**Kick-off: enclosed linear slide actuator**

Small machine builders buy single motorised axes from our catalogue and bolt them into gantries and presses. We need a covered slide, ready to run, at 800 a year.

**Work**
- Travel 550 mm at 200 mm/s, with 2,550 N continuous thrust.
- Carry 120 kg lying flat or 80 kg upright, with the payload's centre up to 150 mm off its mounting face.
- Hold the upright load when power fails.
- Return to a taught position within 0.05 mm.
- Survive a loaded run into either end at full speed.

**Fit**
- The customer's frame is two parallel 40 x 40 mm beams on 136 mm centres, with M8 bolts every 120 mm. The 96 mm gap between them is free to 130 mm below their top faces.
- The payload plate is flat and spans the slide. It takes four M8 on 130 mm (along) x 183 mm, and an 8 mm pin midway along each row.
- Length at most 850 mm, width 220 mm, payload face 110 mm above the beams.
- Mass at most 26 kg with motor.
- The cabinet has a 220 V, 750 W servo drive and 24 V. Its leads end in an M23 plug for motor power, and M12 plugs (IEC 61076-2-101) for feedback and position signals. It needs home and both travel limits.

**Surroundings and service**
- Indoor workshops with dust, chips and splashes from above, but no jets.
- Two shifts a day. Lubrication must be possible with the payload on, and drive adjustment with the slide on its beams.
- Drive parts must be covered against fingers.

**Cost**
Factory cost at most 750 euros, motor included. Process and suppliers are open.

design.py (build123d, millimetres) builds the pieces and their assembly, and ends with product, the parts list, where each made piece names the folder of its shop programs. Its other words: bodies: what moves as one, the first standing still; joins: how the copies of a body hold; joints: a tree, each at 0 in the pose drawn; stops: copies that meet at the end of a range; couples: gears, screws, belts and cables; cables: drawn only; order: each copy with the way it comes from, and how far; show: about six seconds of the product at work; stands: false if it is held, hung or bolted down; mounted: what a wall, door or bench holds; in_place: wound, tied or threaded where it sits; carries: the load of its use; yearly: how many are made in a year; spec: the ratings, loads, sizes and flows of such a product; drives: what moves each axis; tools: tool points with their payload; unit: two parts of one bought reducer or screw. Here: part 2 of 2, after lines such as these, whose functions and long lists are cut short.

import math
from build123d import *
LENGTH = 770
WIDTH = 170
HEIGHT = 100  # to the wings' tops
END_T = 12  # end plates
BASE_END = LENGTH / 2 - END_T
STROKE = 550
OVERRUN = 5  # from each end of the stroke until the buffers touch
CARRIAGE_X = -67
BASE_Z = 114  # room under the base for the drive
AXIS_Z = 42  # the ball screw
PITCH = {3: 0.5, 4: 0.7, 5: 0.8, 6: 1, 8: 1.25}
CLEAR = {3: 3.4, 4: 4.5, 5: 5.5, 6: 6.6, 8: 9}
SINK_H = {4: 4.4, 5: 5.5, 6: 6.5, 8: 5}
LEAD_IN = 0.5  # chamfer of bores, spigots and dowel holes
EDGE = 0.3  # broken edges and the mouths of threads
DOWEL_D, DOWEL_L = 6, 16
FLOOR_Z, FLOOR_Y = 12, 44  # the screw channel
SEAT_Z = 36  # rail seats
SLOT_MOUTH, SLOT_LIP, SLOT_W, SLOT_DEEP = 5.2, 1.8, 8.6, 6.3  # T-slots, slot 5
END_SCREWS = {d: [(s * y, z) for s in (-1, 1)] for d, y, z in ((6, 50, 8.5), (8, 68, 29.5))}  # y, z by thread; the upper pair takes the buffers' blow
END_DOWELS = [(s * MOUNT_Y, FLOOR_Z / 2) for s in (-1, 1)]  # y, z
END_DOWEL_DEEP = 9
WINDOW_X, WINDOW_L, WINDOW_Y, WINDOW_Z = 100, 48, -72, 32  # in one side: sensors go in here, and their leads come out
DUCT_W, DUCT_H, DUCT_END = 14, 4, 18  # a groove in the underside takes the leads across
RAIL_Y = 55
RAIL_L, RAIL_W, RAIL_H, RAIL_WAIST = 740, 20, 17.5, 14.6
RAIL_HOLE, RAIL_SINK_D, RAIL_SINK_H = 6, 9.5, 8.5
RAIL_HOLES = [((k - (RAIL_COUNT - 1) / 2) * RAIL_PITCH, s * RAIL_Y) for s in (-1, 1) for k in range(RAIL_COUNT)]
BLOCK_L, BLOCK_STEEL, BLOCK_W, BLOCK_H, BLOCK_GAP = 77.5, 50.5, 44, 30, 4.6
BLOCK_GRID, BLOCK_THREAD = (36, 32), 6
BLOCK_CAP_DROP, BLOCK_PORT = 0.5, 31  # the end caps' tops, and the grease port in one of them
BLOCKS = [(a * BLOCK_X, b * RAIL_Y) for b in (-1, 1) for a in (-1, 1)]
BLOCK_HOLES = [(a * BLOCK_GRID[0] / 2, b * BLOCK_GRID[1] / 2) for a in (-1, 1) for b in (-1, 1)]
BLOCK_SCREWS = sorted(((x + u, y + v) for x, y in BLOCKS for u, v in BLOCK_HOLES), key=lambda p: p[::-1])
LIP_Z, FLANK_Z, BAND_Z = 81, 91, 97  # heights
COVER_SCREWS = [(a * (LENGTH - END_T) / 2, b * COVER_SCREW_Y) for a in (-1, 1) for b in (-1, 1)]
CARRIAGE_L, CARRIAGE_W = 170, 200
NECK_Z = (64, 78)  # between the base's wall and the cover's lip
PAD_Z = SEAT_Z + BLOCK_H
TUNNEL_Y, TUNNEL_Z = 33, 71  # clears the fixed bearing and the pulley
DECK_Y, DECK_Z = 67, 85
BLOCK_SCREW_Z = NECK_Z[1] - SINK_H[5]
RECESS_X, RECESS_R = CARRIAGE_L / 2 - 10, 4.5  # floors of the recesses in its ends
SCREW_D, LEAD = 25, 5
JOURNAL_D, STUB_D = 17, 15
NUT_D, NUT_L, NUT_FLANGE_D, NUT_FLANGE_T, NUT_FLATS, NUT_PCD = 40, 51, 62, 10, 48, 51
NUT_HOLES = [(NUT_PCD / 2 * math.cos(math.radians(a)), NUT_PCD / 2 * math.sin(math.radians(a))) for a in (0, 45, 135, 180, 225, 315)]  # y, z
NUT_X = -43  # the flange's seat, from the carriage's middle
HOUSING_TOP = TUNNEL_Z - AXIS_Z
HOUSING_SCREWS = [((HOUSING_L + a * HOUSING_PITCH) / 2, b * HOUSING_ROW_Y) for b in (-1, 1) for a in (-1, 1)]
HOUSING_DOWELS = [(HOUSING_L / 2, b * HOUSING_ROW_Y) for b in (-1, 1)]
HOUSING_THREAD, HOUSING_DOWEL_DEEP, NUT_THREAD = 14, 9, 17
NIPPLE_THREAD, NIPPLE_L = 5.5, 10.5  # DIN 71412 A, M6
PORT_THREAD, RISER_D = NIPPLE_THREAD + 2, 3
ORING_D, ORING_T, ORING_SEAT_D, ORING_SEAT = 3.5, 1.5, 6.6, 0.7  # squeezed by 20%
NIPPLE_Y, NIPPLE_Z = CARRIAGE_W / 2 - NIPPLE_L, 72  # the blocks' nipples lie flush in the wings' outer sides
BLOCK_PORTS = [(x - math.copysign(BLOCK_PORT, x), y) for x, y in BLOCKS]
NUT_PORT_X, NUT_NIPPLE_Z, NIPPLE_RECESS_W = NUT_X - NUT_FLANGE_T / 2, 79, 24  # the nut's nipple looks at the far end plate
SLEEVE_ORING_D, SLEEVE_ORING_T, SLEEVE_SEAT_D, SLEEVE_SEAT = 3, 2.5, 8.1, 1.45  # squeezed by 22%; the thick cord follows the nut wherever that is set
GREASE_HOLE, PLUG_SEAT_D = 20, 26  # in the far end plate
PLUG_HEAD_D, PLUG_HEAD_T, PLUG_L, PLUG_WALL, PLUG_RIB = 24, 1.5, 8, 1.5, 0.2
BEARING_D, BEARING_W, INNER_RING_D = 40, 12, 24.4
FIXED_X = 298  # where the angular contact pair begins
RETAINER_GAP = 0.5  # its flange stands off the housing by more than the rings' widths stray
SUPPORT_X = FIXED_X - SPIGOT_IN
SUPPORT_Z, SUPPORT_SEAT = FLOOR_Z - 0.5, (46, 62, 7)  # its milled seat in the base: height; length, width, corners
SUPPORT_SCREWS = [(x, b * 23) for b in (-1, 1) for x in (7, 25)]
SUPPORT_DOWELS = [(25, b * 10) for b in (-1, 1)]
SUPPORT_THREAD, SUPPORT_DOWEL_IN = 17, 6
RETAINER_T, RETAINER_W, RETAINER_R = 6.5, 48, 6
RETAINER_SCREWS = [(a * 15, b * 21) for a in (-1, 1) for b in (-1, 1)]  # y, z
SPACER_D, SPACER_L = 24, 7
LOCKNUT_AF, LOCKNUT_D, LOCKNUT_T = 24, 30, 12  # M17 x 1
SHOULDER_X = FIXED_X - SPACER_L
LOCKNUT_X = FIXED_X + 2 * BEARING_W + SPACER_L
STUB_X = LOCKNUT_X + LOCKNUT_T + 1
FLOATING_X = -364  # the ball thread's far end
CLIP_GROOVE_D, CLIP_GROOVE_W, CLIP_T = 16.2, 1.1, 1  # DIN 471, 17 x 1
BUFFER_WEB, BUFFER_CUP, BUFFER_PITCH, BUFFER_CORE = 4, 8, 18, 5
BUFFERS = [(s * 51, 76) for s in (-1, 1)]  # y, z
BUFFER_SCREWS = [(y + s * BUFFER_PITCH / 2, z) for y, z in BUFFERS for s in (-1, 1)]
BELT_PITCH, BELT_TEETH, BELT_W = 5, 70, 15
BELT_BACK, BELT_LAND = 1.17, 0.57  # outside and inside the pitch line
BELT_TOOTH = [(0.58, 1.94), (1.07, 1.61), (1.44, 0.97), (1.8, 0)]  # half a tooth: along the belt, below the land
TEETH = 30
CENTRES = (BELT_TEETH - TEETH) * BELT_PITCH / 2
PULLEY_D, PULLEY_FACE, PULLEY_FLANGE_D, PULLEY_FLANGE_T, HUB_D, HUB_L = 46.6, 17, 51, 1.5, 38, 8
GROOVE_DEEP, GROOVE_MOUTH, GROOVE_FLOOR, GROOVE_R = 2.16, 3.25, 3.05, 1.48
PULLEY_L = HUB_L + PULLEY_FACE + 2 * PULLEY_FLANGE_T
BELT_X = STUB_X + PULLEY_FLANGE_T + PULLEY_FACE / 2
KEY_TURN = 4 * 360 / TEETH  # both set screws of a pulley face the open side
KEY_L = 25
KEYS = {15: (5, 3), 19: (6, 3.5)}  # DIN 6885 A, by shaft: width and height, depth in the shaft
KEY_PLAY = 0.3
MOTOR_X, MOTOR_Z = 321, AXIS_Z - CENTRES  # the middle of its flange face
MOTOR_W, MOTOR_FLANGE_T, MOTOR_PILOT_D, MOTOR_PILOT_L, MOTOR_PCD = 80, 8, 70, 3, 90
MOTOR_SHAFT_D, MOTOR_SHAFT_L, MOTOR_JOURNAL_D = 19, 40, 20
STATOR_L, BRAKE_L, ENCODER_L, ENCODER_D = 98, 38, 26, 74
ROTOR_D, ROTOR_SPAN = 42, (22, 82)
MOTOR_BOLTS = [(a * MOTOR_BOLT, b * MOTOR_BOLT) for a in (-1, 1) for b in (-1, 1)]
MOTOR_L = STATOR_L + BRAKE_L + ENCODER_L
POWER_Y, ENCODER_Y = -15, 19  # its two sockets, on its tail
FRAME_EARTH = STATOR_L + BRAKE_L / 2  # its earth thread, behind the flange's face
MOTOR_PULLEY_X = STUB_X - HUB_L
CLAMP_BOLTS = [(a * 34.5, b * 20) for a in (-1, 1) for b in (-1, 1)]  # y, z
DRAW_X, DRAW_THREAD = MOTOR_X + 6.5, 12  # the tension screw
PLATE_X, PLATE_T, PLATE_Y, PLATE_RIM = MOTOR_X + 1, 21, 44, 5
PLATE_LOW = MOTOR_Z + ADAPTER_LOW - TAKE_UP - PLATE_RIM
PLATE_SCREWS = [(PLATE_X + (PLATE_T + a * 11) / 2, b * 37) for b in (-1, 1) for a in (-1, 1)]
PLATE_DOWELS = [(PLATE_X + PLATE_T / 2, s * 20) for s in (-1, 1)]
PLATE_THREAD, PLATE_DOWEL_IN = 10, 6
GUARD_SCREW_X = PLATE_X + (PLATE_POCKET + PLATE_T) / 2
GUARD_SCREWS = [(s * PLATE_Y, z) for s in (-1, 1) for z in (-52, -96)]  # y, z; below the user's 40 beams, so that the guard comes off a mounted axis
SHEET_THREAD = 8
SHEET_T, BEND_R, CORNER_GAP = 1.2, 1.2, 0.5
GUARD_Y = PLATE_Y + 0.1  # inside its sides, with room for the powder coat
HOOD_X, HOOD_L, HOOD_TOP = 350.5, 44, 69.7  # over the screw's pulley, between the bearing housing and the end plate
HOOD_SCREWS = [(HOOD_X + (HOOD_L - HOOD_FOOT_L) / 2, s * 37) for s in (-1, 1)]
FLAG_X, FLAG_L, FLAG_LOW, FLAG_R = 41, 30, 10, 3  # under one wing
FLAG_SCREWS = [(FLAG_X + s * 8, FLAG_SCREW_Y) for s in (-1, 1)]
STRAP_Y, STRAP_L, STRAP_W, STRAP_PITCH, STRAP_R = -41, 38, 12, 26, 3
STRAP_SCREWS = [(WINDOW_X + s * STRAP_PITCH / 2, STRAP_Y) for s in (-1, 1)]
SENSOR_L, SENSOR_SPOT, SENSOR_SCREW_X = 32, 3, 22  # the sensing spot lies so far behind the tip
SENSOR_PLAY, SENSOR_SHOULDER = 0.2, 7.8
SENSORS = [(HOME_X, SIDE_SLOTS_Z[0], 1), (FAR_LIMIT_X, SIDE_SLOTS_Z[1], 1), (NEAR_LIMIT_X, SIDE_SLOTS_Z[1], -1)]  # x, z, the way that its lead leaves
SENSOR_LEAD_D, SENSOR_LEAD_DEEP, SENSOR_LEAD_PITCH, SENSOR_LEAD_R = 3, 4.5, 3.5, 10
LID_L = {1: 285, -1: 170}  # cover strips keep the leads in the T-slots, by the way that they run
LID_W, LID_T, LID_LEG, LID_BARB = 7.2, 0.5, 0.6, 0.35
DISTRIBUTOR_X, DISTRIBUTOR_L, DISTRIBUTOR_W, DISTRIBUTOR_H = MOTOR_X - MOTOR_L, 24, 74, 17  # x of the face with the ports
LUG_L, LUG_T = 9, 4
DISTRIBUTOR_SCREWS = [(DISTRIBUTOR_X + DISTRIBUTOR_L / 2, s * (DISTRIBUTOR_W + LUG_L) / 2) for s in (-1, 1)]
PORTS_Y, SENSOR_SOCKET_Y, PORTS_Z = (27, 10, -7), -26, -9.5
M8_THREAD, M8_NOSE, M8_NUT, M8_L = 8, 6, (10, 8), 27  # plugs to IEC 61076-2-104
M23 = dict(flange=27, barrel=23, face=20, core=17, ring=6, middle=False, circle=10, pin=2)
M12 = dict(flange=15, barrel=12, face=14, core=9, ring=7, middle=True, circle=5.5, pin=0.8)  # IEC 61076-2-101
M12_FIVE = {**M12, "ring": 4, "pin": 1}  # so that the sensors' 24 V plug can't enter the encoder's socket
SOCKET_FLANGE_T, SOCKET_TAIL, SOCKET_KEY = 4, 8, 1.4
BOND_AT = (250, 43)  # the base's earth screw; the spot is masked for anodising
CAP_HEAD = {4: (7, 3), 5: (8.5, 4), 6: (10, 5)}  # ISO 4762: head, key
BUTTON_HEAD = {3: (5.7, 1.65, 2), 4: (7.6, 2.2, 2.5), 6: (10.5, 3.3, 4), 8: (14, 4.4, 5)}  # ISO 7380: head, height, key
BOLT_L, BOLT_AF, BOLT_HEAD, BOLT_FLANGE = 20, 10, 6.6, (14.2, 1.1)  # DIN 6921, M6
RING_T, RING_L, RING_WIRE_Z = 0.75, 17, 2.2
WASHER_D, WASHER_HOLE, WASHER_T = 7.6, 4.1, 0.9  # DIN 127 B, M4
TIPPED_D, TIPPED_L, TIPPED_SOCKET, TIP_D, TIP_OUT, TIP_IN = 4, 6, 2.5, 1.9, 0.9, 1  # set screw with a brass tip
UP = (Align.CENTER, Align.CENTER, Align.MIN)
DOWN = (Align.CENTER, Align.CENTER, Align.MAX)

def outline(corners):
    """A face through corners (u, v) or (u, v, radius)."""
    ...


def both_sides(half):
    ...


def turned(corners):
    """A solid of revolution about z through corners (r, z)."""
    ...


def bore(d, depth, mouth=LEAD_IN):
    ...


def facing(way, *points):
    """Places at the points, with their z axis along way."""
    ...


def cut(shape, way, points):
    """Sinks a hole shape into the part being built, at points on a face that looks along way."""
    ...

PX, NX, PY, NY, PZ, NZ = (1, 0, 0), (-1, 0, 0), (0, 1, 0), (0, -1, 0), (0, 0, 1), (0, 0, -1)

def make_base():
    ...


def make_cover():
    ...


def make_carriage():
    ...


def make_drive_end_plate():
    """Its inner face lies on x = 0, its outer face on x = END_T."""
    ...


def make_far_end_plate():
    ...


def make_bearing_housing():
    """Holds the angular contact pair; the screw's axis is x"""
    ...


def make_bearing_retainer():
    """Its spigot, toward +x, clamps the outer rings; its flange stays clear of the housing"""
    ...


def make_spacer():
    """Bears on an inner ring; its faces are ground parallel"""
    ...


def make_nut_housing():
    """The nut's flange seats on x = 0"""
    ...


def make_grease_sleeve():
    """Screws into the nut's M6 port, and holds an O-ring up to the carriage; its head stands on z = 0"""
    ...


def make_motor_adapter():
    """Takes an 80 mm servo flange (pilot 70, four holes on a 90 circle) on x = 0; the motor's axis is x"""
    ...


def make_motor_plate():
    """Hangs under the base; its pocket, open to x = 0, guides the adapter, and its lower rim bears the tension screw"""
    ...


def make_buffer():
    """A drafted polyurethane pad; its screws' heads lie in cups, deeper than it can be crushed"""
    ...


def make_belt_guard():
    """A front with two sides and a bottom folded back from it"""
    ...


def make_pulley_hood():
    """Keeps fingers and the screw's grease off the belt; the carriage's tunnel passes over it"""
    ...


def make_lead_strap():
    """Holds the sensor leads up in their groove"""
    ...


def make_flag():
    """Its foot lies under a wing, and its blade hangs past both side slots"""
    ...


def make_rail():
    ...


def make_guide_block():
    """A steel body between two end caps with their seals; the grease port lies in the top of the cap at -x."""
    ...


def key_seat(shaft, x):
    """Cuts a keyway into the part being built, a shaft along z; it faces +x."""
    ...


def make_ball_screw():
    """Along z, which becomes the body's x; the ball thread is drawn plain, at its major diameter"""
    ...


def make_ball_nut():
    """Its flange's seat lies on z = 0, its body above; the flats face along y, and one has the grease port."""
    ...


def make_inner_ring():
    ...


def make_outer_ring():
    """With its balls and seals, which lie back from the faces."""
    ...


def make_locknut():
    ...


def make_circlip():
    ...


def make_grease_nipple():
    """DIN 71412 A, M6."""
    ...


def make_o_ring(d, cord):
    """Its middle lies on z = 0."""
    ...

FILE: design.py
def make_hole_plug():
    """Its head seats on z = 0; three soft ribs grip the hole."""
    r = GREASE_HOLE / 2
    ribs = [corner for z in (-6.5, -4.5, -2.5) for corner in ((r - 0.6, z - 1), (r + PLUG_RIB, z), (r - 0.6, z))]
    return turned([(0, 0), (r - PLUG_WALL, 0), (r - PLUG_WALL, -PLUG_L), (r - 0.6, -PLUG_L), *ribs, (r - 0.6, 0), (PLUG_HEAD_D / 2, 0), (PLUG_HEAD_D / 2, PLUG_HEAD_T), (0, PLUG_HEAD_T)])


# Bought motor and belt stage


def motor_frame(z, length):
    """A length of the square motor frame, behind z, with its corners fluted for the flange screws."""
    with BuildPart() as frame:
        with BuildSketch(Plane.XY.offset(z)):
            Rectangle(MOTOR_W, MOTOR_W)
            with GridLocations(MOTOR_W, MOTOR_W, 2, 2):
                RectangleRounded(30, 30, 6, mode=Mode.SUBTRACT)
        extrude(amount=-length)
    return frame.part


def make_motor_stator():
    """Flange, frame and windings; the shaft leaves along +z."""
    with BuildPart() as stator:
        with BuildSketch():
            RectangleRounded(MOTOR_W, MOTOR_W, 6)
            with Locations(*MOTOR_BOLTS):
                Circle(CLEAR[6] / 2, mode=Mode.SUBTRACT)
        extrude(amount=-MOTOR_FLANGE_T)
        add(motor_frame(-MOTOR_FLANGE_T, STATOR_L - MOTOR_FLANGE_T))
        Cylinder(MOTOR_PILOT_D / 2, MOTOR_PILOT_L, align=UP)
        chamfer(stator.edges().group_by(Axis.Z)[-1], LEAD_IN)
        Hole(MOTOR_JOURNAL_D / 2 + 0.03)
        with Locations((0, 0, -sum(ROTOR_SPAN) / 2)):
            Cylinder(ROTOR_D / 2 + 0.5, ROTOR_SPAN[1] - ROTOR_SPAN[0] + 0.2, mode=Mode.SUBTRACT)
    return stator.part


def make_motor_brake():
    with BuildPart() as brake:
        add(motor_frame(-STATOR_L, BRAKE_L))
        chamfer(brake.faces().sort_by(Axis.Z)[-1].edges(), LEAD_IN)
        cut(bore(4, SHEET_THREAD, EDGE), PX, [(MOTOR_W / 2, 0, -FRAME_EARTH)])
        Hole(MOTOR_JOURNAL_D / 2 + 0.03)
    return brake.part


def make_motor_encoder():
    front = -STATOR_L - BRAKE_L
    with BuildPart() as encoder:
        with Locations((0, 0, front)):
            Cylinder(ENCODER_D / 2, ENCODER_L, align=DOWN)
        fillet(encoder.edges().group_by(Axis.Z)[0], 3)
        with Locations((0, 0, front)):
            Hole(5, ENCODER_L / 2 + 1)
        for y, size in ((POWER_Y, M23), (ENCODER_Y, M12)):
            cut(bore(size["barrel"], SOCKET_TAIL), NZ, [(y, 0, -MOTOR_L)])
    return encoder.part


def make_motor_rotor():
    r, j, core, tail = MOTOR_SHAFT_D / 2, MOTOR_JOURNAL_D / 2, ROTOR_D / 2, -STATOR_L - BRAKE_L
    with BuildPart() as rotor:
        add(turned([(0, tail - ENCODER_L / 2), (4.5, tail - ENCODER_L / 2), (4.5, tail + 1), (j, tail + 1), (j, -ROTOR_SPAN[1]), (core, -ROTOR_SPAN[1]),
                    (core, -ROTOR_SPAN[0]), (j, -ROTOR_SPAN[0]), (j, MOTOR_PILOT_L), (r, MOTOR_PILOT_L), (r, MOTOR_SHAFT_L - LEAD_IN),
                    (r - LEAD_IN, MOTOR_SHAFT_L), (0, MOTOR_SHAFT_L)]))
        key_seat(MOTOR_SHAFT_D, MOTOR_PULLEY_X - MOTOR_X + KEY_L / 2)
    return rotor.part


def make_key(shaft):
    width, _ = KEYS[shaft]
    with BuildPart() as key:
        with BuildSketch():
            SlotOverall(KEY_L, width)
        extrude(amount=width)
        chamfer(key.edges().group_by(Axis.Z)[0] + key.edges().group_by(Axis.Z)[-1], EDGE)
    return key.part


def key_top(shaft):
    width, deep = KEYS[shaft]
    return shaft / 2 - deep + width


def make_pulley(shaft, flanged):
    """The hub's end lies on z = 0; the keyway and one set screw face +x, the other +y."""
    flange = PULLEY_FLANGE_T if flanged else 0
    with BuildPart() as pulley:
        with BuildSketch(Plane.XY.offset(HUB_L + flange)):
            Circle(PULLEY_D / 2)
            with PolarLocations(PULLEY_D / 2, TEETH):
                add(outline([(0.3, GROOVE_MOUTH / 2), (-GROOVE_DEEP, GROOVE_FLOOR / 2, GROOVE_R), (-GROOVE_DEEP, -GROOVE_FLOOR / 2, GROOVE_R), (0.3, -GROOVE_MOUTH / 2)]), mode=Mode.SUBTRACT)
        extrude(amount=PULLEY_L - HUB_L - 2 * flange)
        if flanged:
            with Locations((0, 0, HUB_L), (0, 0, PULLEY_L - flange)):
                Cylinder(PULLEY_FLANGE_D / 2, flange, align=UP)
        Cylinder(HUB_D / 2, HUB_L, align=UP)
        Hole(shaft / 2)
        Box(key_top(shaft) + KEY_PLAY, KEYS[shaft][0], PULLEY_L, align=(Align.MIN, Align.CENTER, Align.MIN), mode=Mode.SUBTRACT)
        cut(bore(5, HUB_D / 2, EDGE), PX, [(HUB_D / 2, 0, HUB_L / 2)])
        cut(bore(5, HUB_D / 2, EDGE), PY, [(0, HUB_D / 2, HUB_L / 2)])
    return pulley.part


def make_belt():
    """Round one pulley at the origin and one at x = CENTRES."""
    r = TEETH * BELT_PITCH / (2 * math.pi)

    def point(s, out):
        half, s = divmod(s, CENTRES + math.pi * r)
        turn = max(s - CENTRES, 0) / r
        x, y = min(s, CENTRES) + (r + out) * math.sin(turn), (r + out) * math.cos(turn)
        return (CENTRES - x, -y) if half else (x, y)

    tooth = [(-u, deep) for u, deep in reversed(BELT_TOOTH)] + BELT_TOOTH
    with BuildPart() as belt:
        with BuildSketch():
            with Locations((CENTRES / 2, 0)):
                SlotCenterToCenter(CENTRES, 2 * (r + BELT_BACK))
            Polygon(*[point((k + 0.5) * BELT_PITCH + u, -BELT_LAND - deep) for k in range(BELT_TEETH) for u, deep in tooth][::-1], align=None, mode=Mode.SUBTRACT)
        extrude(amount=BELT_W / 2, both=True)
    return belt.part


# Bought electrical parts


def make_sensor():
    """Its face lies on z = 0, with the sensing spot at the origin; the lead leaves to +x."""
    nose, shoulder = (SLOT_MOUTH - SENSOR_PLAY) / 2, SENSOR_SHOULDER / 2
    with BuildPart() as sensor:
        with BuildSketch(Plane.YZ.offset(-SENSOR_SPOT)):
            add(outline(both_sides([(shoulder, SENSOR_PLAY - SLOT_DEEP, 0.5), (shoulder, -SLOT_LIP), (nose, -SLOT_LIP), (nose, 0)])))
        extrude(amount=SENSOR_L, dir=PX)
        with Locations((SENSOR_SCREW_X, 0)):
            Hole(3 / 2)
    return sensor.part


def make_slot_cover(length):
    """Its cap lies on z = 0, from x = 0 on; two barbed legs catch under the slot's lips."""
    w = SLOT_MOUTH / 2
    with BuildPart() as strip:
        with BuildSketch(Plane.YZ):
            add(outline(both_sides([(w - LID_LEG, 0), (w - LID_LEG, -SLOT_LIP - 1), (w - LID_BARB, -SLOT_LIP - 1), (w + LID_BARB, -SLOT_LIP), (w, -SLOT_LIP), (w, 0),
                                    (LID_W / 2, 0), (w, LID_T)])))
        extrude(amount=length, dir=PX)
    return strip.part


def make_distributor():
    """A potted block that hangs under z = 0, with its ports in x = 0; their contacts are left out"""
    hanging = (Align.MIN, Align.CENTER, Align.MAX)
    with BuildPart() as block:
        Box(DISTRIBUTOR_L, DISTRIBUTOR_W + 2 * LUG_L, LUG_T, align=hanging)
        fillet(block.edges().filter_by(Axis.Z), 3)
        Box(DISTRIBUTOR_L, DISTRIBUTOR_W, DISTRIBUTOR_H, align=hanging)
        fillet(block.edges().filter_by(Axis.X).group_by(Axis.Z)[0], 2)
        with Locations(*[(x - DISTRIBUTOR_X, y) for x, y in DISTRIBUTOR_SCREWS]):
            Hole(CLEAR[4] / 2)
        cut(bore(M8_THREAD, M8_NOSE + 2, EDGE), NX, [(0, y, PORTS_Z) for y in PORTS_Y])
        cut(bore(M12["barrel"], SOCKET_TAIL), NX, [(0, SENSOR_SOCKET_Y, PORTS_Z)])
    return block.part


def make_sensor_plug():
    """Its coupling screw seats on z = 0, and the lead leaves to +z; its three pins, which key it, are left out"""
    nut, nut_l = M8_NUT
    return turned([*shank(M8_THREAD, M8_NOSE), (nut / 2, 0), (nut / 2, nut_l), (4.5, nut_l), (4.5, M8_L - 8), (2.5, M8_L), (0, M8_L)])


def make_socket_shell(size):
    """Its flange seats on z = 0, and the plug comes from +z."""
    flange, barrel, core = (size[k] / 2 for k in ("flange", "barrel", "core"))
    with BuildPart() as shell:
        add(turned([(core, -SOCKET_TAIL), (barrel, -SOCKET_TAIL), (barrel, 0), (flange, 0), (flange, SOCKET_FLANGE_T), (barrel, SOCKET_FLANGE_T),
                    (barrel, size["face"] - LEAD_IN), (barrel - LEAD_IN, size["face"]), (core, size["face"])]))
        with Locations((0, core)):  # coding key
            Box(SOCKET_KEY, SOCKET_KEY, size["face"] - 1, align=UP)
    return shell.part


def make_socket_insert(size):
    with BuildPart() as insert:
        with Locations((0, 0, -SOCKET_TAIL)):
            Cylinder(size["core"] / 2, SOCKET_TAIL + size["face"] / 3, align=UP)
        add(make_socket_shell(size), mode=Mode.SUBTRACT)
        with BuildSketch():  # pins
            with PolarLocations(size["circle"] / 2, size["ring"]):
                Circle(size["pin"] / 2)
            if size["middle"]:
                Circle(size["pin"] / 2)
        extrude(amount=size["face"] - 2)
    return insert.part


def make_ring_terminal():
    with BuildPart() as terminal:
        with BuildSketch():
            Circle(4)
            Rectangle(8, 2.8, align=(Align.MIN, Align.CENTER))
            Circle(4.3 / 2, mode=Mode.SUBTRACT)
        extrude(amount=RING_T)
        with BuildSketch(Plane.YZ.offset(7)):  # the sleeved barrel
            with Locations((0, RING_WIRE_Z)):
                Circle(4.3 / 2)
        extrude(amount=RING_L - 7)
    return terminal.part


def make_spring_washer():
    """As pressed flat."""
    with BuildPart() as washer:
        Cylinder(WASHER_D / 2, WASHER_T, align=UP)
        Hole(WASHER_HOLE / 2)
        with Locations(Location((WASHER_D / 2, 0, WASHER_T / 2), (30, 0, 0))):  # the slanting split
            Box(WASHER_D, 0.3, 4 * WASHER_T, mode=Mode.SUBTRACT)
    return washer.part


# Screws and pins


def shank(d, length):
    return [(0, -length), (0.4 * d, -length), (d / 2, 0.1 * d - length), (d / 2, 0)]


def key_socket(flats, top, deep):
    """Sinks a hexagon socket into the screw being built."""
    with BuildSketch(Plane.XY.offset(top), mode=Mode.PRIVATE) as hexagon:
        RegularPolygon(flats / 2, 6, major_radius=False)
    extrude(hexagon.sketch, amount=deep, dir=NZ, mode=Mode.SUBTRACT)


def make_cap_screw(d, length):
    head, flats = CAP_HEAD[d]
    with BuildPart() as screw:
        add(turned([*shank(d, length), (head / 2, 0), (head / 2, 0.9 * d), (0.45 * head, d), (0, d)]))
        key_socket(flats, d, 0.55 * d)
    return screw.part


def make_button_screw(d, length):
    head, high, flats = BUTTON_HEAD[d]
    with BuildPart() as screw:
        with BuildSketch(Plane.XZ):
            with BuildLine():
                Polyline((0.65 * flats, high), (0, high), *shank(d, length), (head / 2, 0), (head / 2, 0.15 * high))
                RadiusArc((head / 2, 0.15 * high), (0.65 * flats, high), -0.55 * head)
            make_face()
        revolve(axis=Axis.Z)
        key_socket(flats, high, 0.6 * high)
    return screw.part


def make_set_screw(d, length):
    with BuildPart() as screw:
        add(turned([*shank(d, length), (0, 0)]))
        key_socket(d / 2, 0, 0.4 * length)
    return screw.part


def make_tipped_screw():
    """The end of its brass tip lies on z = 0."""
    with BuildPart() as screw:
        with Locations((0, 0, TIP_OUT)):
            Cylinder(TIPPED_D / 2, TIPPED_L - TIP_OUT, align=UP)
        chamfer(screw.edges().filter_by(GeomType.CIRCLE), 0.6 * PITCH[TIPPED_D])
        add(make_brass_tip(), mode=Mode.SUBTRACT)
        key_socket(TIPPED_D / 2, TIPPED_L, TIPPED_SOCKET)
    return screw.part


def make_brass_tip():
    """It locks the nut without bruising the journal's thread."""
    with BuildPart() as tip:
        Cylinder(TIP_D / 2, TIP_OUT + TIP_IN, align=UP)
        chamfer(tip.edges().sort_by(Axis.Z)[0], 0.08 * TIP_D)
    return tip.part


def make_flange_bolt():
    flange, edge = BOLT_FLANGE
    with BuildPart() as bolt:
        add(turned([*shank(6, BOLT_L), (flange / 2, 0), (flange / 2, edge), (BOLT_AF / 2, 2), (0, 2)]))
        with BuildSketch():
            RegularPolygon(BOLT_AF / 2, 6, major_radius=False)
        extrude(amount=BOLT_HEAD)
    return bolt.part


def make_dowel():
    with BuildPart() as dowel:
        Cylinder(DOWEL_D / 2, DOWEL_L, align=UP)
        chamfer(dowel.edges().filter_by(GeomType.CIRCLE), 0.6)
    return dowel.part


if __name__ == "__main__":
    body = Pos(0, 0, BASE_Z)
    slide = body * Pos(CARRIAGE_X, 0, 0)
    near_end, far_end = body * Pos(BASE_END, 0, 0), body * Pos(-BASE_END, 0, 0) * Rot(0, 0, 180)
    nut_seat, support = slide * Pos(NUT_X, 0, AXIS_Z), body * Pos(SUPPORT_X, 0, AXIS_Z)
    blocks = [slide * Pos(x, y, SEAT_Z) * Rot(0, 0, 0 if x > 0 else 180) for x, y in BLOCKS]
    sensors = [body * facing(NY, (x, -WIDTH / 2, z))[0] * Rot(0, 0, 0 if way > 0 else 180) for x, z, way in SENSORS]
    covers = [body * facing(NY, (WINDOW_X - way * WINDOW_L / 2, -WIDTH / 2, z))[0] * Rot(0, 0, 180 if way > 0 else 0) for _, z, way in SENSORS]
    sockets = [body * p for p in facing(NX, (MOTOR_X - MOTOR_L, POWER_Y, MOTOR_Z), (MOTOR_X - MOTOR_L, ENCODER_Y, MOTOR_Z), (DISTRIBUTOR_X, SENSOR_SOCKET_Y, PORTS_Z))]
    earths = [body * facing(PY, (MOTOR_X - FRAME_EARTH, MOTOR_W / 2, MOTOR_Z))[0] * Rot(0, 0, -90), body * facing(NZ, (*BOND_AT, 0))[0] * Rot(0, 0, 180)]
    sleeve, squeezed = slide * Pos(NUT_PORT_X, 0, AXIS_Z + NUT_FLATS / 2), (BLOCK_CAP_DROP + ORING_SEAT) / 2
    retainer = support * Pos(-RETAINER_GAP, 0, 0)

    def on(place, way, points, piece):
        return [place * p * piece for p in facing(way, *points)]

    def on_screw(x, turn=0):
        """z along the ball screw; x points up, less the turn."""
        return body * Plane((x, 0, AXIS_Z), x_dir=PZ, z_dir=PX).location * Rot(0, 0, turn)

    def on_motor(x, turn=0):
        """z along the motor's shaft; x points down, less the turn."""
        return body * Plane((x, 0, MOTOR_Z), x_dir=NZ, z_dir=PX).location * Rot(0, 0, turn)

    motor = body * facing(PX, (MOTOR_X, 0, MOTOR_Z))[0]
    screw_pulley = on_screw(STUB_X + PULLEY_L, KEY_TURN) * Rot(180, 0, 0)
    motor_pulley = on_motor(MOTOR_PULLEY_X, -KEY_TURN)

    def set_screws(pulley, shaft):
        return [pulley * p * m5_set for p in facing(PX, (key_top(shaft) + 6, 0, HUB_L / 2)) + facing(PY, (0, shaft / 2 + 6, HUB_L / 2))]

    def key_in(shaft):
        return Plane((shaft / 2 - KEYS[shaft][1], 0, 0), x_dir=PZ, z_dir=PX).location

    m6x20, m5x20, m5_set, m3_set = make_cap_screw(6, 20), make_cap_screw(5, 20), make_set_screw(5, 6), make_set_screw(3, 6)
    m4_button, m4x10_button, m8_button, dowel = make_button_screw(4, 8), make_button_screw(4, 10), make_button_screw(8, 25), make_dowel()
    rail, block, nipple, o_ring, buffer = make_rail(), make_guide_block(), make_grease_nipple(), make_o_ring(ORING_D, ORING_T), make_buffer()
    inner_ring, outer_ring, spacer = make_inner_ring(), make_outer_ring(), make_spacer()
    sensor, slot_cover, m12_shell, terminal, washer = make_sensor(), make_slot_cover(LID_L[1]), make_socket_shell(M12), make_ring_terminal(), make_spring_washer()

    assembly = Compound(children=[
        body * make_base(),  # Base-1
        body * make_cover(),  # Cover-1
        *on(body, PZ, [(x, y, FLANK_Z) for x, y in COVER_SCREWS], make_button_screw(6, 16)),  # Cover screw
        near_end * make_drive_end_plate(),  # Drive end plate-1
        far_end * make_far_end_plate(),  # Far end plate-1
        *[s for end in (near_end, far_end) for s in on(end, PX, [(END_T - SINK_H[6], y, z) for y, z in END_SCREWS[6]], m6x20)],  # End plate screw
        *[s for end in (near_end, far_end) for s in on(end, PX, [(END_T - SINK_H[8], y, z) for y, z in END_SCREWS[8]], m8_button)],  # Upper end plate screw
        *[s for end in (near_end, far_end) for s in on(end, PX, [(-END_DOWEL_DEEP, y, z) for y, z in END_DOWELS], dowel)],  # End plate dowel
        *on(far_end, PX, [(END_T - PLUG_HEAD_T, 0, NUT_NIPPLE_Z)], make_hole_plug()),  # Grease hole plug
        *on(body, PZ, [(0, s * RAIL_Y, SEAT_Z) for s in (-1, 1)], rail),  # Rail
        *on(body, PZ, [(x, y, SEAT_Z + RAIL_H - RAIL_SINK_H) for x, y in RAIL_HOLES], m5x20),  # Rail screw
        *[place * block for place in blocks],  # Guide block
        *on(slide, PZ, [(x, y, PAD_Z - squeezed) for x, y in BLOCK_PORTS], o_ring),  # Grease O-ring
        sleeve * make_grease_sleeve(),  # Grease sleeve-1
        slide * Pos(NUT_PORT_X, 0, TUNNEL_Z - (BLOCK_CAP_DROP + SLEEVE_SEAT) / 2) * make_o_ring(SLEEVE_ORING_D, SLEEVE_ORING_T),  # Sleeve O-ring-1
        slide * make_carriage(),  # Carriage-1
        *[on(slide, PY if y > 0 else NY, [(x, math.copysign(NIPPLE_Y, y), NIPPLE_Z)], nipple)[0] for x, y in BLOCK_PORTS],  # Grease nipple
        *on(slide, NX, [(-RECESS_X, 0, NUT_NIPPLE_Z)], nipple),  # Grease nipple
        *[s for way in (PX, NX) for s in on(slide, way, [(way[0] * RECESS_X, y, z) for y, z in BUFFERS], buffer)],  # Buffer
        *[s for way in (PX, NX) for s in on(slide, way, [(way[0] * (RECESS_X + BUFFER_WEB), y, z) for y, z in BUFFER_SCREWS], m4x10_button)],  # Buffer screw
        *on(slide, PZ, [(x, y, BLOCK_SCREW_Z) for x, y in BLOCK_SCREWS], make_cap_screw(5, 12)),  # Block screw
        slide * Pos(FLAG_X, 0, 0) * make_flag(),  # Flag-1
        *on(slide, NZ, [(x, y, NECK_Z[0] - SHEET_T) for x, y in FLAG_SCREWS], make_button_screw(3, 8)),  # Flag screw
        nut_seat * make_nut_housing(),  # Nut housing-1
        *on(nut_seat, PZ, [(x, y, DECK_Z - SINK_H[6] - AXIS_Z) for x, y in HOUSING_SCREWS], m6x20),  # Nut housing screw
        *on(nut_seat, PZ, [(x, y, HOUSING_TOP - HOUSING_DOWEL_DEEP) for x, y in HOUSING_DOWELS], dowel),  # Nut housing dowel
        *on(nut_seat, PX, [(0, 0, 0)], make_ball_nut()),  # Ball nut
        *on(nut_seat, NX, [(-NUT_FLANGE_T, y, z) for y, z in NUT_HOLES], make_cap_screw(6, 25)),  # Nut flange screw
        on_screw(0, KEY_TURN) * make_ball_screw(),  # Ball screw-1
        support * make_bearing_housing(),  # Bearing housing-1
        *on(body, NZ, [(SUPPORT_X + x, y, SINK_H[6]) for x, y in SUPPORT_SCREWS], m6x20),  # Bearing housing screw
        *on(body, PZ, [(SUPPORT_X + x, y, SUPPORT_Z + SUPPORT_DOWEL_IN - DOWEL_L) for x, y in SUPPORT_DOWELS], dowel),  # Bearing housing dowel
        retainer * make_bearing_retainer(),  # Bearing retainer-1
        *on(retainer, NX, [(SINK_H[4] - RETAINER_T, y, z) for y, z in RETAINER_SCREWS], make_cap_screw(4, 12)),  # Retainer screw
        *[on_screw(FIXED_X + k * BEARING_W) * outer_ring for k in range(2)],  # Fixed bearing outer ring
        *[on_screw(FIXED_X + k * BEARING_W) * inner_ring for k in range(2)],  # Fixed bearing inner ring
        *[on_screw(x) * spacer for x in (SHOULDER_X, LOCKNUT_X - SPACER_L)],  # Spacer
        on_screw(LOCKNUT_X) * make_locknut(),  # Locknut-1
        *on(on_screw(LOCKNUT_X), PX, [(JOURNAL_D / 2, 0, LOCKNUT_T / 2)], make_tipped_screw()),  # Locknut set screw
        *on(on_screw(LOCKNUT_X), PX, [(JOURNAL_D / 2, 0, LOCKNUT_T / 2)], make_brass_tip()),  # Locknut set screw tip
        on_screw(FLOATING_X - BEARING_W) * outer_ring,  # Floating bearing outer ring-1
        on_screw(FLOATING_X - BEARING_W) * inner_ring,  # Floating bearing inner ring-1
        on_screw(FLOATING_X - BEARING_W - CLIP_T) * make_circlip(),  # Circlip-1
        on_screw(STUB_X + PULLEY_L / 2, KEY_TURN) * key_in(STUB_D) * make_key(STUB_D),  # Screw key-1
        screw_pulley * make_pulley(STUB_D, flanged=True),  # Screw pulley-1
        *set_screws(screw_pulley, STUB_D),  # Pulley set screw
        body * Pos(PLATE_X, 0, 0) * make_motor_plate(),  # Motor plate-1
        *on(body, PZ, [(x, y, -PLATE_DOWEL_IN) for x, y in PLATE_DOWELS], dowel),  # Motor plate dowel
        *on(body, PZ, [(x, y, FLOOR_Z) for x, y in PLATE_SCREWS], m5x20),  # Motor plate screw
        motor * make_motor_stator(),  # Motor stator-1
        motor * make_motor_brake(),  # Motor brake-1
        motor * make_motor_encoder(),  # Motor encoder-1
        on_motor(MOTOR_X, -KEY_TURN) * make_motor_rotor(),  # Motor rotor-1
        body * Pos(MOTOR_X, 0, MOTOR_Z) * make_motor_adapter(),  # Motor adapter-1
        *on(motor, NZ, [(u, v, -MOTOR_FLANGE_T) for u, v in MOTOR_BOLTS], make_cap_screw(6, 18)),  # Motor screw
        *on(body, PX, [(PLATE_X + PLATE_T, y, MOTOR_Z + z) for y, z in CLAMP_BOLTS], make_flange_bolt()),  # Clamp bolt
        *on(body, NZ, [(DRAW_X, 0, PLATE_LOW)], make_cap_screw(4, 16)),  # Tension screw
        on_motor(MOTOR_PULLEY_X + KEY_L / 2, -KEY_TURN) * key_in(MOTOR_SHAFT_D) * make_key(MOTOR_SHAFT_D),  # Motor key-1
        motor_pulley * make_pulley(MOTOR_SHAFT_D, flanged=False),  # Motor pulley-1
        *set_screws(motor_pulley, MOTOR_SHAFT_D),  # Pulley set screw
        on_screw(BELT_X, 180) * make_belt(),  # Belt-1
        body * make_belt_guard(),  # Belt guard-1

        *[on(body, PY if y > 0 else NY, [(GUARD_SCREW_X, math.copysign(GUARD_Y + SHEET_T, y), z)], m4_button)[0] for y, z in GUARD_SCREWS],  # Guard screw
        *[place * sensor for place in sensors],  # Sensor
        *[place * Pos(SENSOR_SCREW_X, 0, 6 - SLOT_DEEP) * m3_set for place in sensors],  # Sensor screw
        *[place * slot_cover for place in covers[:2]],  # Slot cover
        covers[2] * make_slot_cover(LID_L[-1]),  # Short slot cover-1
        body * Pos(WINDOW_X, STRAP_Y, -SHEET_T) * make_lead_strap(),  # Lead strap-1
        *on(body, NZ, [(x, y, -SHEET_T) for x, y in STRAP_SCREWS], m4_button),  # Strap screw
        body * Pos(DISTRIBUTOR_X, 0, 0) * make_distributor(),  # Distributor-1
        *on(body, NZ, [(x, y, -LUG_T) for x, y in DISTRIBUTOR_SCREWS], m4x10_button),  # Distributor screw
        *on(body, NX, [(DISTRIBUTOR_X, y, PORTS_Z) for y in PORTS_Y], make_sensor_plug()),  # Sensor plug
        body * Pos(HOOD_X, 0, 0) * make_pulley_hood(),  # Pulley hood-1
        *on(body, PZ, [(x, y, FLOOR_Z + SHEET_T) for x, y in HOOD_SCREWS], m4_button),  # Hood screw
        sockets[0] * make_socket_shell(M23),  # Power socket-1
        sockets[0] * make_socket_insert(M23),  # Power socket insert-1
        sockets[1] * m12_shell,  # Encoder socket-1
        sockets[1] * make_socket_insert(M12),  # Encoder socket insert-1
        sockets[2] * m12_shell,  # Sensor socket-1
        sockets[2] * make_socket_insert(M12_FIVE),  # Sensor socket insert-1
        *[place * terminal for place in earths],  # Earth ring terminal
        *[place * Pos(0, 0, RING_T) * washer for place in earths],  # Earth washer
        *[place * Pos(0, 0, RING_T + WASHER_T) * m4_button for place in earths],  # Earth screw
    ])


def copies(name, *numbers):
    """copies("Pin", 3): Pin-1 to Pin-3; copies("Pin", 3, 4): Pin-3 and Pin-4."""
    first, last = numbers if len(numbers) > 1 else (1, *numbers)
    return [f"{name}-{k}" for k in range(first, last + 1)]


def put(names, way, travel):
    return {"put": [names] if isinstance(names, str) else names, "from": way, "travel": travel}


def radial(angle):
    """The way out from a shaft along x, turned from straight up."""
    return (0, -math.sin(math.radians(angle)), math.cos(math.radians(angle)))


def thread(male, d, pitch, start, end):
    return {"male": male, "d": d, "pitch": pitch, "from": start, "to": end}


def made(folder, material, finish):
    return {"folder": folder, "material": material, "finish": finish}


def bought(name, material, finish, grams, *threads):
    return {"bought": name, "material": material, "finish": finish, "grams": grams, **({"threads": threads} if threads else {})}


def cable(d, finish, *points):
    return {"d": d, "finish": finish, "through": [["frame", (x, y, BASE_Z + z), way] for (x, y, z), way in points]}


def dive(end, come, go, drop):
    """Two bends of a sensor lead: it comes level along one way, dives by drop, and is level again at end, along another."""
    r = SENSOR_LEAD_R
    slope = math.radians(90 if drop > 2 * r else 45)
    come, go, down = Vector(come), Vector(go), Vector(NZ)
    slant = come * math.cos(slope) + down * math.sin(slope)
    second = Vector(end) - (slant + go) * r
    first = second - slant * ((drop - r * (1 - math.cos(slope))) / math.sin(slope) - r)
    start = first - come * r * math.sin(slope) - down * r * (1 - math.cos(slope))
    return [(tuple(point), tuple(way)) for point, way in ((start, come), (first, slant), (second, slant), (end, go))]


def sensor_lead(k):
    """Along its T-slot, down the window, across in the groove, and out of that to its plug."""
    (x, z, way), port = SENSORS[k], PORTS_Y[k]
    y, lane, lie, along = SENSOR_LEAD_DEEP - WIDTH / 2, WINDOW_X + (k - 1) * SENSOR_LEAD_PITCH, DUCT_H / 2, (way, 0, 0)
    return cable(SENSOR_LEAD_D, "black rubber", ((x + way * (SENSOR_L - SENSOR_SPOT), y, z), along), ((WINDOW_X - way * WINDOW_L, y, z), along),
                 *dive((lane, y + SENSOR_LEAD_R, lie), along, PY, z - lie), ((lane, STRAP_Y, lie), PY),
                 *dive((lane + SENSOR_LEAD_R, port, PORTS_Z), PY, PX, lie - PORTS_Z), ((DISTRIBUTOR_X - M8_L, port, PORTS_Z), PX))


def pulley_piece(shaft, flanges, grams):
    return bought(f"timing pulley HTD 5M, {TEETH} teeth, {BELT_W} mm belt, bore {shaft}, keyway, {flanges}", "aluminium 6061", "aluminium", grams,
                  thread(False, 5, 0.8, (key_top(shaft) + KEY_PLAY, 0, HUB_L / 2), (HUB_D / 2, 0, HUB_L / 2)), thread(False, 5, 0.8, (0, shaft / 2, HUB_L / 2), (0, HUB_D / 2, HUB_L / 2)))


SILVER = "#d6d8da anodised aluminium"
GREY = "light grey paint"
SCREW_SET = "ball screw and nut 25 x 5, rolled C7, light preload, ball return rated dn 70000, thread 655 long, ends machined, grease port in a flat of the flange, 16.9 kN"
BLOCK = "guide block for profile rail 20, standard, sealed, top grease port, 17.8 kN"
FIXED = "angular contact ball bearing 7203 B 2RS, 17 x 40 x 12, matched back to back"
MOTOR = "AC servo motor 220 V 750 W, 3000 rpm, 2.39 N m, flange 80, IP65, with 24 V brake, 17 bit encoder, thermal protection, and M23 and M12 sockets"
DISTRIBUTOR = "passive sensor distributor, three M8 ports to one five-pin M12 socket, 24 V, 2 A, IP67"
TIPPED = "set screw with brass tip M4 x 6, socket 2"
MOTOR_UNIT = [f"{name}-1" for name in ("Motor stator", "Motor rotor", "Motor brake", "Motor encoder", "Power socket", "Power socket insert", "Encoder socket", "Encoder socket insert")]
LOW, HIGH = -STROKE / 2 - CARRIAGE_X, STROKE / 2 - CARRIAGE_X
SPEED = 200  # mm/s, at 2400 rpm
PAYLOAD = 120  # kg, lying; 80 upright
MOTOR_TORQUE, EFFICIENCY = 2.39, 0.85  # N m; belt and ball screw together
THRUST = round(MOTOR_TORQUE * 2 * math.pi * EFFICIENCY * 1000 / LEAD, -1)

product = {
    "name": "Covered ball-screw linear slide, 550 mm stroke, motor folded under",
    "yearly": 800,
    "pieces": {
        "Base": made("base", "aluminium 6063-T6", SILVER),
        "Cover": made("cover", "aluminium 6063-T6", SILVER),
        "Carriage": made("carriage", "aluminium 6063-T6", SILVER),
        "Drive end plate": made("drive_end_plate", "aluminium 6061-T6", SILVER),
        "Far end plate": made("far_end_plate", "aluminium 6061-T6", SILVER),
        "Bearing housing": made("bearing_housing", "aluminium 6061-T6", SILVER),
        "Nut housing": made("nut_housing", "aluminium 6061-T6", SILVER),
        "Motor plate": made("motor_plate", "aluminium 6061-T6", SILVER),
        "Motor adapter": made("motor_adapter", "aluminium 6061-T6", SILVER),
        "Bearing retainer": made("bearing_retainer", "steel C45", "blackened steel"),
        "Spacer": made("spacer", "steel C45", "blackened steel"),
        "Grease sleeve": made("grease_sleeve", "brass C360", "brass"),
        "Buffer": made("buffer", "TPU", "black plastic"),
        "Belt guard": made("belt_guard", "steel DC01", GREY),
        "Pulley hood": made("pulley_hood", "steel DC01", "zinc steel"),
        "Flag": made("flag", "steel DC01", "zinc steel"),
        "Lead strap": made("lead_strap", "steel DC01", "zinc steel"),
        "Rail": bought(f"profile rail 20, {RAIL_L} long", "bearing steel", "ground steel", 1635),
        "Guide block": bought(BLOCK, "bearing steel", "ground steel", 300, *[thread(False, 5, 0.8, (x, y, BLOCK_H), (x, y, BLOCK_H - BLOCK_THREAD)) for x, y in BLOCK_HOLES]),
        "Grease O-ring": {"bought": f"ORING {ORING_D}x{ORING_T}"},
        "Sleeve O-ring": {"bought": f"ORING {SLEEVE_ORING_D}x{SLEEVE_ORING_T}"},
        "Grease hole plug": bought(f"soft ribbed push-in plug for a {GREASE_HOLE} mm hole", "TPE", "light grey plastic", 1.3),
        "Grease nipple": bought("cone grease nipple M6 x 1, straight, plated brass", "brass", "nickel", 3, thread(True, 6, 1, (0, 0, -NIPPLE_THREAD), (0, 0, 0))),
        "Ball screw": bought(SCREW_SET, "bearing steel", "bright steel", 2520, thread(True, SCREW_D, LEAD, (0, 0, FLOATING_X), (0, 0, SHOULDER_X)),
                             thread(True, JOURNAL_D, 1, (0, 0, LOCKNUT_X - 2), (0, 0, STUB_X))),
        "Ball nut": bought(SCREW_SET, "bearing steel", "grey steel", 368, thread(False, SCREW_D, LEAD, (0, 0, 1 - NUT_FLANGE_T), (0, 0, NUT_L - NUT_FLANGE_T - 1)),
                           thread(False, 6, 1, (0, NUT_FLATS / 2, -NUT_FLANGE_T / 2), (0, NUT_FLATS / 2 - PORT_THREAD, -NUT_FLANGE_T / 2))),
        "Fixed bearing outer ring": bought(FIXED, "bearing steel", "ground steel", 44),
        "Fixed bearing inner ring": bought(FIXED, "bearing steel", "ground steel", 21),
        "Floating bearing outer ring": {"bought": "BEARING 6203", "grams": 44},
        "Floating bearing inner ring": {"bought": "BEARING 6203", "grams": 21},
        "Locknut": bought("precision bearing locknut M17 x 1, 24 across flats", "steel C45", "blackened steel", 31, thread(False, JOURNAL_D, 1, (0, 0, 0), (0, 0, LOCKNUT_T)),
                          thread(False, 4, 0.7, (JOURNAL_D / 2, 0, LOCKNUT_T / 2), (LOCKNUT_D / 2, 0, LOCKNUT_T / 2))),
        "Circlip": bought("shaft circlip DIN 471 17 x 1, groove 16.2 x 1.1", "spring steel", "blackened spring steel", 0.8),
        "Screw key": bought("parallel key DIN6885 A 5 x 5 x 25, steel C45", "steel C45", "bright steel", 4.7),
        "Motor key": bought("parallel key DIN6885 A 6 x 6 x 25, steel C45", "steel C45", "bright steel", 6.7),
        "Screw pulley": pulley_piece(STUB_D, "two flanges", 98),
        "Motor pulley": pulley_piece(MOTOR_SHAFT_D, "no flanges", 86),  # so that the belt slides on and off
        "Belt": bought(f"timing belt round-tooth {BELT_PITCH} mm, {BELT_W} wide, endless, {BELT_TEETH * BELT_PITCH} long, {BELT_TEETH} teeth", "rubber", "black rubber", 18),
        "Motor stator": bought(MOTOR, "aluminium", "black paint", 1600),
        "Motor rotor": bought(MOTOR, "steel", "bright steel", 700),
        "Motor brake": bought(MOTOR, "steel", "black paint", 600, thread(False, 4, 0.7, (MOTOR_W / 2, 0, -FRAME_EARTH), (MOTOR_W / 2 - SHEET_THREAD, 0, -FRAME_EARTH))),
        "Motor encoder": bought(MOTOR, "aluminium", "black paint", 100),
        "Power socket": bought(MOTOR, "brass, nickel plated", "nickel", 50),
        "Power socket insert": bought(MOTOR, "pa66", "black plastic", 7),
        "Encoder socket": bought(MOTOR, "brass, nickel plated", "nickel", 11),
        "Encoder socket insert": bought(MOTOR, "pa66", "black plastic", 1.5),
        "Sensor": bought("inductive proximity sensor for T-slot 5, range 2.5 mm, 24 V 15 mA, NPN 100 mA, IP67, three-wire lead", "PBT-GF30", "black plastic", 12,
                         thread(False, 3, 0.5, (SENSOR_SCREW_X, 0, 0), (SENSOR_SCREW_X, 0, SENSOR_PLAY - SLOT_DEEP))),
        "Sensor plug": bought("moulded M8 plug, 3 pins, keyed, 60 V, 3 A, on the sensor's lead", "pa66", "black plastic", 5, thread(True, M8_THREAD, 1, (0, 0, -M8_NOSE), (0, 0, 0))),
        "Slot cover": bought(f"soft cover strip for slot 5, {LID_L[1]} long", "TPE", "black rubber", 2),
        "Short slot cover": bought(f"soft cover strip for slot 5, {LID_L[-1]} long", "TPE", "black rubber", 1.2),
        "Distributor": bought(DISTRIBUTOR, "PBT-GF30", "black plastic", 50, *[thread(False, M8_THREAD, 1, (0, y, PORTS_Z), (M8_NOSE + 2, y, PORTS_Z)) for y in PORTS_Y],
                              thread(False, M12["barrel"], 1, (0, SENSOR_SOCKET_Y, PORTS_Z), (SOCKET_TAIL, SENSOR_SOCKET_Y, PORTS_Z))),
        "Sensor socket": bought(DISTRIBUTOR, "brass, nickel plated", "nickel", 11, thread(True, M12["barrel"], 1, (0, 0, -SOCKET_TAIL), (0, 0, 0))),
        "Sensor socket insert": bought(DISTRIBUTOR, "pa66", "black plastic", 1.5),
        "Earth ring terminal": bought("sleeved crimp ring terminal, M4, for 0.5 to 1.5 mm2", "copper, tinned", "tin", 0.6),
        "Earth washer": bought("spring lock washer M4, DIN 127 B, 4.1 x 7.6 x 0.9", "zinc steel", "zinc steel", 0.2),
        "Earth screw": {"bought": "ISO7380 M4x8", "finish": "zinc steel"},
        "Cover screw": {"bought": "ISO7380 M6x16", "finish": "stainless steel"},
        "End plate screw": {"bought": "ISO4762 M6x20"},
        "Upper end plate screw": {"bought": "ISO7380 M8x25"},
        "End plate dowel": {"bought": "ISO2338 6x16"},
        "Buffer screw": {"bought": "ISO7380 M4x10"},
        "Rail screw": {"bought": "ISO4762 M5x20"},
        "Block screw": {"bought": "ISO4762 M5x12"},
        "Flag screw": {"bought": "ISO7380 M3x8"},
        "Nut housing screw": {"bought": "ISO4762 M6x20"},
        "Nut housing dowel": {"bought": "ISO2338 6x16"},
        "Nut flange screw": {"bought": "ISO4762 M6x25"},
        "Bearing housing screw": {"bought": "ISO4762 M6x20"},
        "Bearing housing dowel": {"bought": "ISO2338 6x16"},
        "Retainer screw": {"bought": "ISO4762 M4x12"},
        "Locknut set screw": bought(TIPPED, "steel, 45H", "blackened steel", 0.3, thread(True, TIPPED_D, PITCH[TIPPED_D], (0, 0, TIP_OUT), (0, 0, TIPPED_L))),
        "Locknut set screw tip": bought(TIPPED, "brass", "brass", 0.05),
        "Pulley set screw": {"bought": "ISO4026 M5x6"},
        "Motor plate screw": {"bought": "ISO4762 M5x20"},
        "Motor plate dowel": {"bought": "ISO2338 6x16"},
        "Motor screw": {"bought": "ISO4762 M6x18"},
        "Clamp bolt": bought(f"hex flange bolt M6 x {BOLT_L}, class 8.8, zinc plated, DIN 6921", "steel", "zinc steel", 8.9, thread(True, 6, 1, (0, 0, -2), (0, 0, -BOLT_L))),
        "Tension screw": {"bought": "ISO4762 M4x16"},
        "Guard screw": {"bought": "ISO7380 M4x8"},
        "Hood screw": {"bought": "ISO7380 M4x8"},
        "Strap screw": {"bought": "ISO7380 M4x8"},
        "Distributor screw": {"bought": "ISO7380 M4x10"},
        "Sensor screw": {"bought": "ISO4026 M3x6"},
    },
    "bodies": {
        "frame": ["Base-1"],
        "carriage": ["Carriage-1", "Flag-1", "Nut housing-1", "Ball nut-1", *copies("Guide block", 4), *copies("Grease nipple", 5), *copies("Block screw", 16),
                     *copies("Flag screw", 2), *copies("Nut housing screw", 4), *copies("Nut housing dowel", 2), *copies("Nut flange screw", 6),
                     "Grease sleeve-1", "Sleeve O-ring-1", *copies("Grease O-ring", 4), *copies("Buffer", 4), *copies("Buffer screw", 8)],
        "screw": ["Ball screw-1", *copies("Fixed bearing inner ring", 2), *copies("Spacer", 2), "Locknut-1", "Locknut set screw-1", "Locknut set screw tip-1",
                  "Floating bearing inner ring-1", "Circlip-1", "Screw key-1", "Screw pulley-1", *copies("Pulley set screw", 2)],
        "rotor": ["Motor rotor-1", "Motor key-1", "Motor pulley-1", *copies("Pulley set screw", 3, 4)],
    },
    # Set screws, motor screws, the grease sleeve and all screws on the carriage go in with medium thread locker, which is listed as no join
    "joins": [
        *[[dowel, "Base-1", "press"] for dowel in copies("End plate dowel", 4) + copies("Bearing housing dowel", 2) + copies("Motor plate dowel", 2)],
        *[[dowel, "Nut housing-1", "press"] for dowel in copies("Nut housing dowel", 2)],
        ["Circlip-1", "Ball screw-1", "snap"],
        *[[strip, "Base-1", "snap"] for strip in (*copies("Slot cover", 2), "Short slot cover-1")],
        ["Grease hole plug-1", "Far end plate-1", "press"],
    ],
    "joints": [
        # The range runs from buffer to buffer; the limit sensors end the working stroke of 550 inside it.
        {"name": "travel", "type": "slide", "on": "frame", "moves": "carriage", "at": (CARRIAGE_X, 0, BASE_Z + PAD_Z), "axis": PX, "range": [LOW - OVERRUN, HIGH + OVERRUN]},
        {"name": "screw", "type": "hinge", "on": "frame", "moves": "screw", "at": (FIXED_X + BEARING_W, 0, BASE_Z + AXIS_Z), "axis": PX},
        {"name": "motor", "type": "hinge", "on": "frame", "moves": "rotor", "at": (MOTOR_X, 0, BASE_Z + MOTOR_Z), "axis": PX},
    ],
    "stops": [
        {"joint": "travel", "at": LOW - OVERRUN, "between": ["Buffer-3", "Far end plate-1"]},
        {"joint": "travel", "at": HIGH + OVERRUN, "between": ["Buffer-1", "Drive end plate-1"]},
    ],
    "couples": [
        {"follows": "screw", "drive": "travel", "ratio": -360 / LEAD, "between": ["Ball screw-1", "Ball nut-1"], "unit": True},
        {"follows": "motor", "drive": "screw", "between": ["Motor pulley-1", "Screw pulley-1"], "belt": "Belt-1"},
    ],
    "drives": [{"joint": "travel", "by": ["Motor stator-1", "Motor rotor-1"], "rated": THRUST, "peak": 3 * THRUST, "speed": SPEED, "brake": True}],
    "tools": [{"on": "Carriage-1", "at": (CARRIAGE_X, 0, BASE_Z + HEIGHT), "payload_kg": PAYLOAD}],
    # Supply, from the cabinet that holds the 10 A breaker, the 750 W servo drive, the controller and the safety relay:
    #   motor rail    servo drive U V W, 220 V, 4.5 A rated, 14 A peak; the cabinet's 4 x 0.75 mm2 lead plugs into the motor's M23 socket (28 A)
    #   brake rail    drive's brake relay, 24 V, 0.5 A, fused 1 A; a 0.34 mm2 pair in that lead, two pins of the M23 socket
    #   encoder rail  drive's feedback port, 5 V, 0.15 A; the cabinet's shielded lead plugs into the motor's eight-pin M12 socket
    #   sensor rail   cabinet supply, 24 V, 0.05 A, fused 0.5 A; the distributor's five-pin M12 socket (24 V, 0 V, three signals), and an M8 plug on each sensor's lead:
    #                 far limit and near limit, normally closed, to the drive's overtravel inputs, set to cut torque and close the brake; home to its origin input
    #   earth         the M23 socket's earth pin to the motor's frame, and from there a 1 mm2 wire to the base
    # The cabinet's stop button opens the safety relay, which takes the drive's torque off and lets the brake close.
    "cables": [
        *[sensor_lead(k) for k in range(len(SENSORS))],
        cable(2.5, "yellow rubber", ((MOTOR_X - FRAME_EARTH, MOTOR_W / 2 + RING_WIRE_Z, MOTOR_Z + RING_L), PZ), ((MOTOR_X - FRAME_EARTH - 3, BOND_AT[1], -18), PZ),
              ((BOND_AT[0] - RING_L, BOND_AT[1], -RING_WIRE_Z), PX)),
    ],
    "order": [
        {"put": ["Base-1"]},
        put(copies("Bearing housing dowel", 2), PZ, 60),
        put(copies("End plate dowel", 2), PX, 20),
        put(copies("End plate dowel", 3, 4), NX, 20),
        put(copies("Motor plate dowel", 2), NZ, 20),
        put(copies("Sensor", 2), NX, 170),
        put("Sensor-3", PX, 85),
        put(copies("Sensor screw", 3), NY, 15),
        put([*copies("Slot cover", 2), "Short slot cover-1"], NY, 15),
        put(["Distributor-1", "Sensor socket-1", "Sensor socket insert-1"], NZ, 20),
        put(copies("Distributor screw", 2), NZ, 30),
        put(copies("Sensor plug", 3), NX, 15),
        put("Lead strap-1", NZ, 25),
        put(copies("Strap screw", 2), NZ, 30),
        put(copies("Rail", 2), PZ, 40),
        put(copies("Rail screw", 26), PZ, 45),
        put(["Guide block-1", "Guide block-3"], NX, 310),
        put(["Guide block-2", "Guide block-4"], PX, 445),
        put(copies("Grease O-ring", 4), PZ, 10),
        {"group": "bearing unit", "steps": [
            {"put": ["Bearing housing-1"]},
            *[put([f"Fixed bearing outer ring-{k}", f"Fixed bearing inner ring-{k}"], NX, 35) for k in (2, 1)],
            put("Bearing retainer-1", NX, 15),
            put(copies("Retainer screw", 4), NX, 20),
        ]},
        {"group": "screw", "steps": [
            {"put": ["Ball screw-1", "Ball nut-1"]},
            put("Grease sleeve-1", PZ, 15),
            put("Nut housing-1", PX, 490),
            put(copies("Nut flange screw", 6), NX, 30),  # run in loose; tightened before the cover goes on, with the carriage at the drive end
            put([*copies("Nut housing dowel", 2), "Sleeve O-ring-1"], PZ, 20),
            put("Spacer-1", PX, 90),
            put("@bearing unit", PX, 90),
            put("Spacer-2", PX, 60),
            put("Locknut-1", PX, 50),
            put(["Locknut set screw-1", "Locknut set screw tip-1"], PZ, 30),
            put("Screw key-1", radial(KEY_TURN), 40),
            put("Screw pulley-1", PX, 35),
            put("Pulley set screw-1", radial(KEY_TURN), 35),
            put("Pulley set screw-2", radial(KEY_TURN - 90), 35),
            put(["Floating bearing outer ring-1", "Floating bearing inner ring-1"], NX, 25),
            put("Circlip-1", NX, 10),
        ]},
        put("@screw", PZ, 70),
        put(copies("Bearing housing screw", 4), NZ, 30),
        {"group": "carriage", "steps": [
            {"put": ["Carriage-1"]},
            put(copies("Grease nipple", 2), NY, 20),
            put(copies("Grease nipple", 3, 4), PY, 20),
            put(["Grease nipple-5", *copies("Buffer", 3, 4)], NX, 20),
            put(copies("Buffer", 2), PX, 20),
            put(copies("Buffer screw", 4), PX, 30),
            put(copies("Buffer screw", 5, 8), NX, 30),
        ]},
        put("@carriage", PZ, 30),
        put(copies("Block screw", 16) + copies("Nut housing screw", 4), PZ, 45),
        put("Flag-1", NY, 20),
        put(copies("Flag screw", 2), NZ, 75),
        put("Motor plate-1", NZ, 15),
        put(copies("Motor plate screw", 4), PZ, 80),
        {"group": "motor", "steps": [
            {"put": MOTOR_UNIT},
            put("Motor adapter-1", PX, 45),
            put(copies("Motor screw", 4), NX, 185),  # along the motor's fluted corners
            put("Motor key-1", radial(180 - KEY_TURN), 55),
            put("Motor pulley-1", PX, 35),
            put("Pulley set screw-3", radial(180 - KEY_TURN), 55),
            put("Pulley set screw-4", radial(270 - KEY_TURN), 55),
        ]},
        put("@motor", NX, 45),
        put(copies("Clamp bolt", 4), PX, 45),  # run in to hold the motor, and tightened when the belt is tense
        {"put": ["Belt-1"], "in_place": "wound"},  # it is endless: looped over the screw's pulley, then slid onto the motor's with the motor raised
        put("Tension screw-1", NZ, 20),  # drawn up until a strand sounds 270 Hz, which is 150 N
        *[put(f"Earth {name}-{k}", way, 15) for k, way in ((1, PY), (2, NZ)) for name in ("ring terminal", "washer", "screw")],
        put("Pulley hood-1", PZ, 70),
        put(copies("Hood screw", 2), PZ, 70),
        *[step for name, way, k in (("Drive end plate", PX, 1), ("Far end plate", NX, 3)) for step in (
            put(f"{name}-1", way, 30),
            put(copies("End plate screw", k, k + 1) + copies("Upper end plate screw", k, k + 1), way, 30),
        )],
        put("Grease hole plug-1", NX, 15),
        put("Belt guard-1", PX, 70),
        put(copies("Guard screw", 2), NY, 45),
        put(copies("Guard screw", 3, 4), PY, 45),
        put("Cover-1", PZ, 30),
        put(copies("Cover screw", 4), PZ, 30),
    ],
    "show": [
        {"move": {"travel": HIGH}, "seconds": round(HIGH / SPEED + 0.2, 1)},
        {"move": {"travel": LOW}, "seconds": round(STROKE / SPEED + 0.2, 1)},
        {"move": {"travel": 0}, "seconds": round(-LOW / SPEED + 0.2, 1)},
    ],
    "carries": [{"on": ["Carriage-1"], "newtons": round(PAYLOAD * 9.81)}],
    "stands": False,
    "mounted": ["Base-1"],
    "spec": {
        "size": [LENGTH, CARRIAGE_W, BASE_Z + HEIGHT],
        "grams": 23300,
        "volts": 220,
        "watts": 750,
        "mates": [["Carriage-1", "M8"], ["Base-1", "M8"]],
        "loads": [{"joint": "travel", "newtons": THRUST},
                  *[{"on": f"{name} end plate-1", "newtons": 3 * THRUST, "way": way, "at": (way[0] * BASE_END, 0, BASE_Z + BUFFERS[0][1])} for name, way in (("Drive", PX), ("Far", NX))]],
    },
}
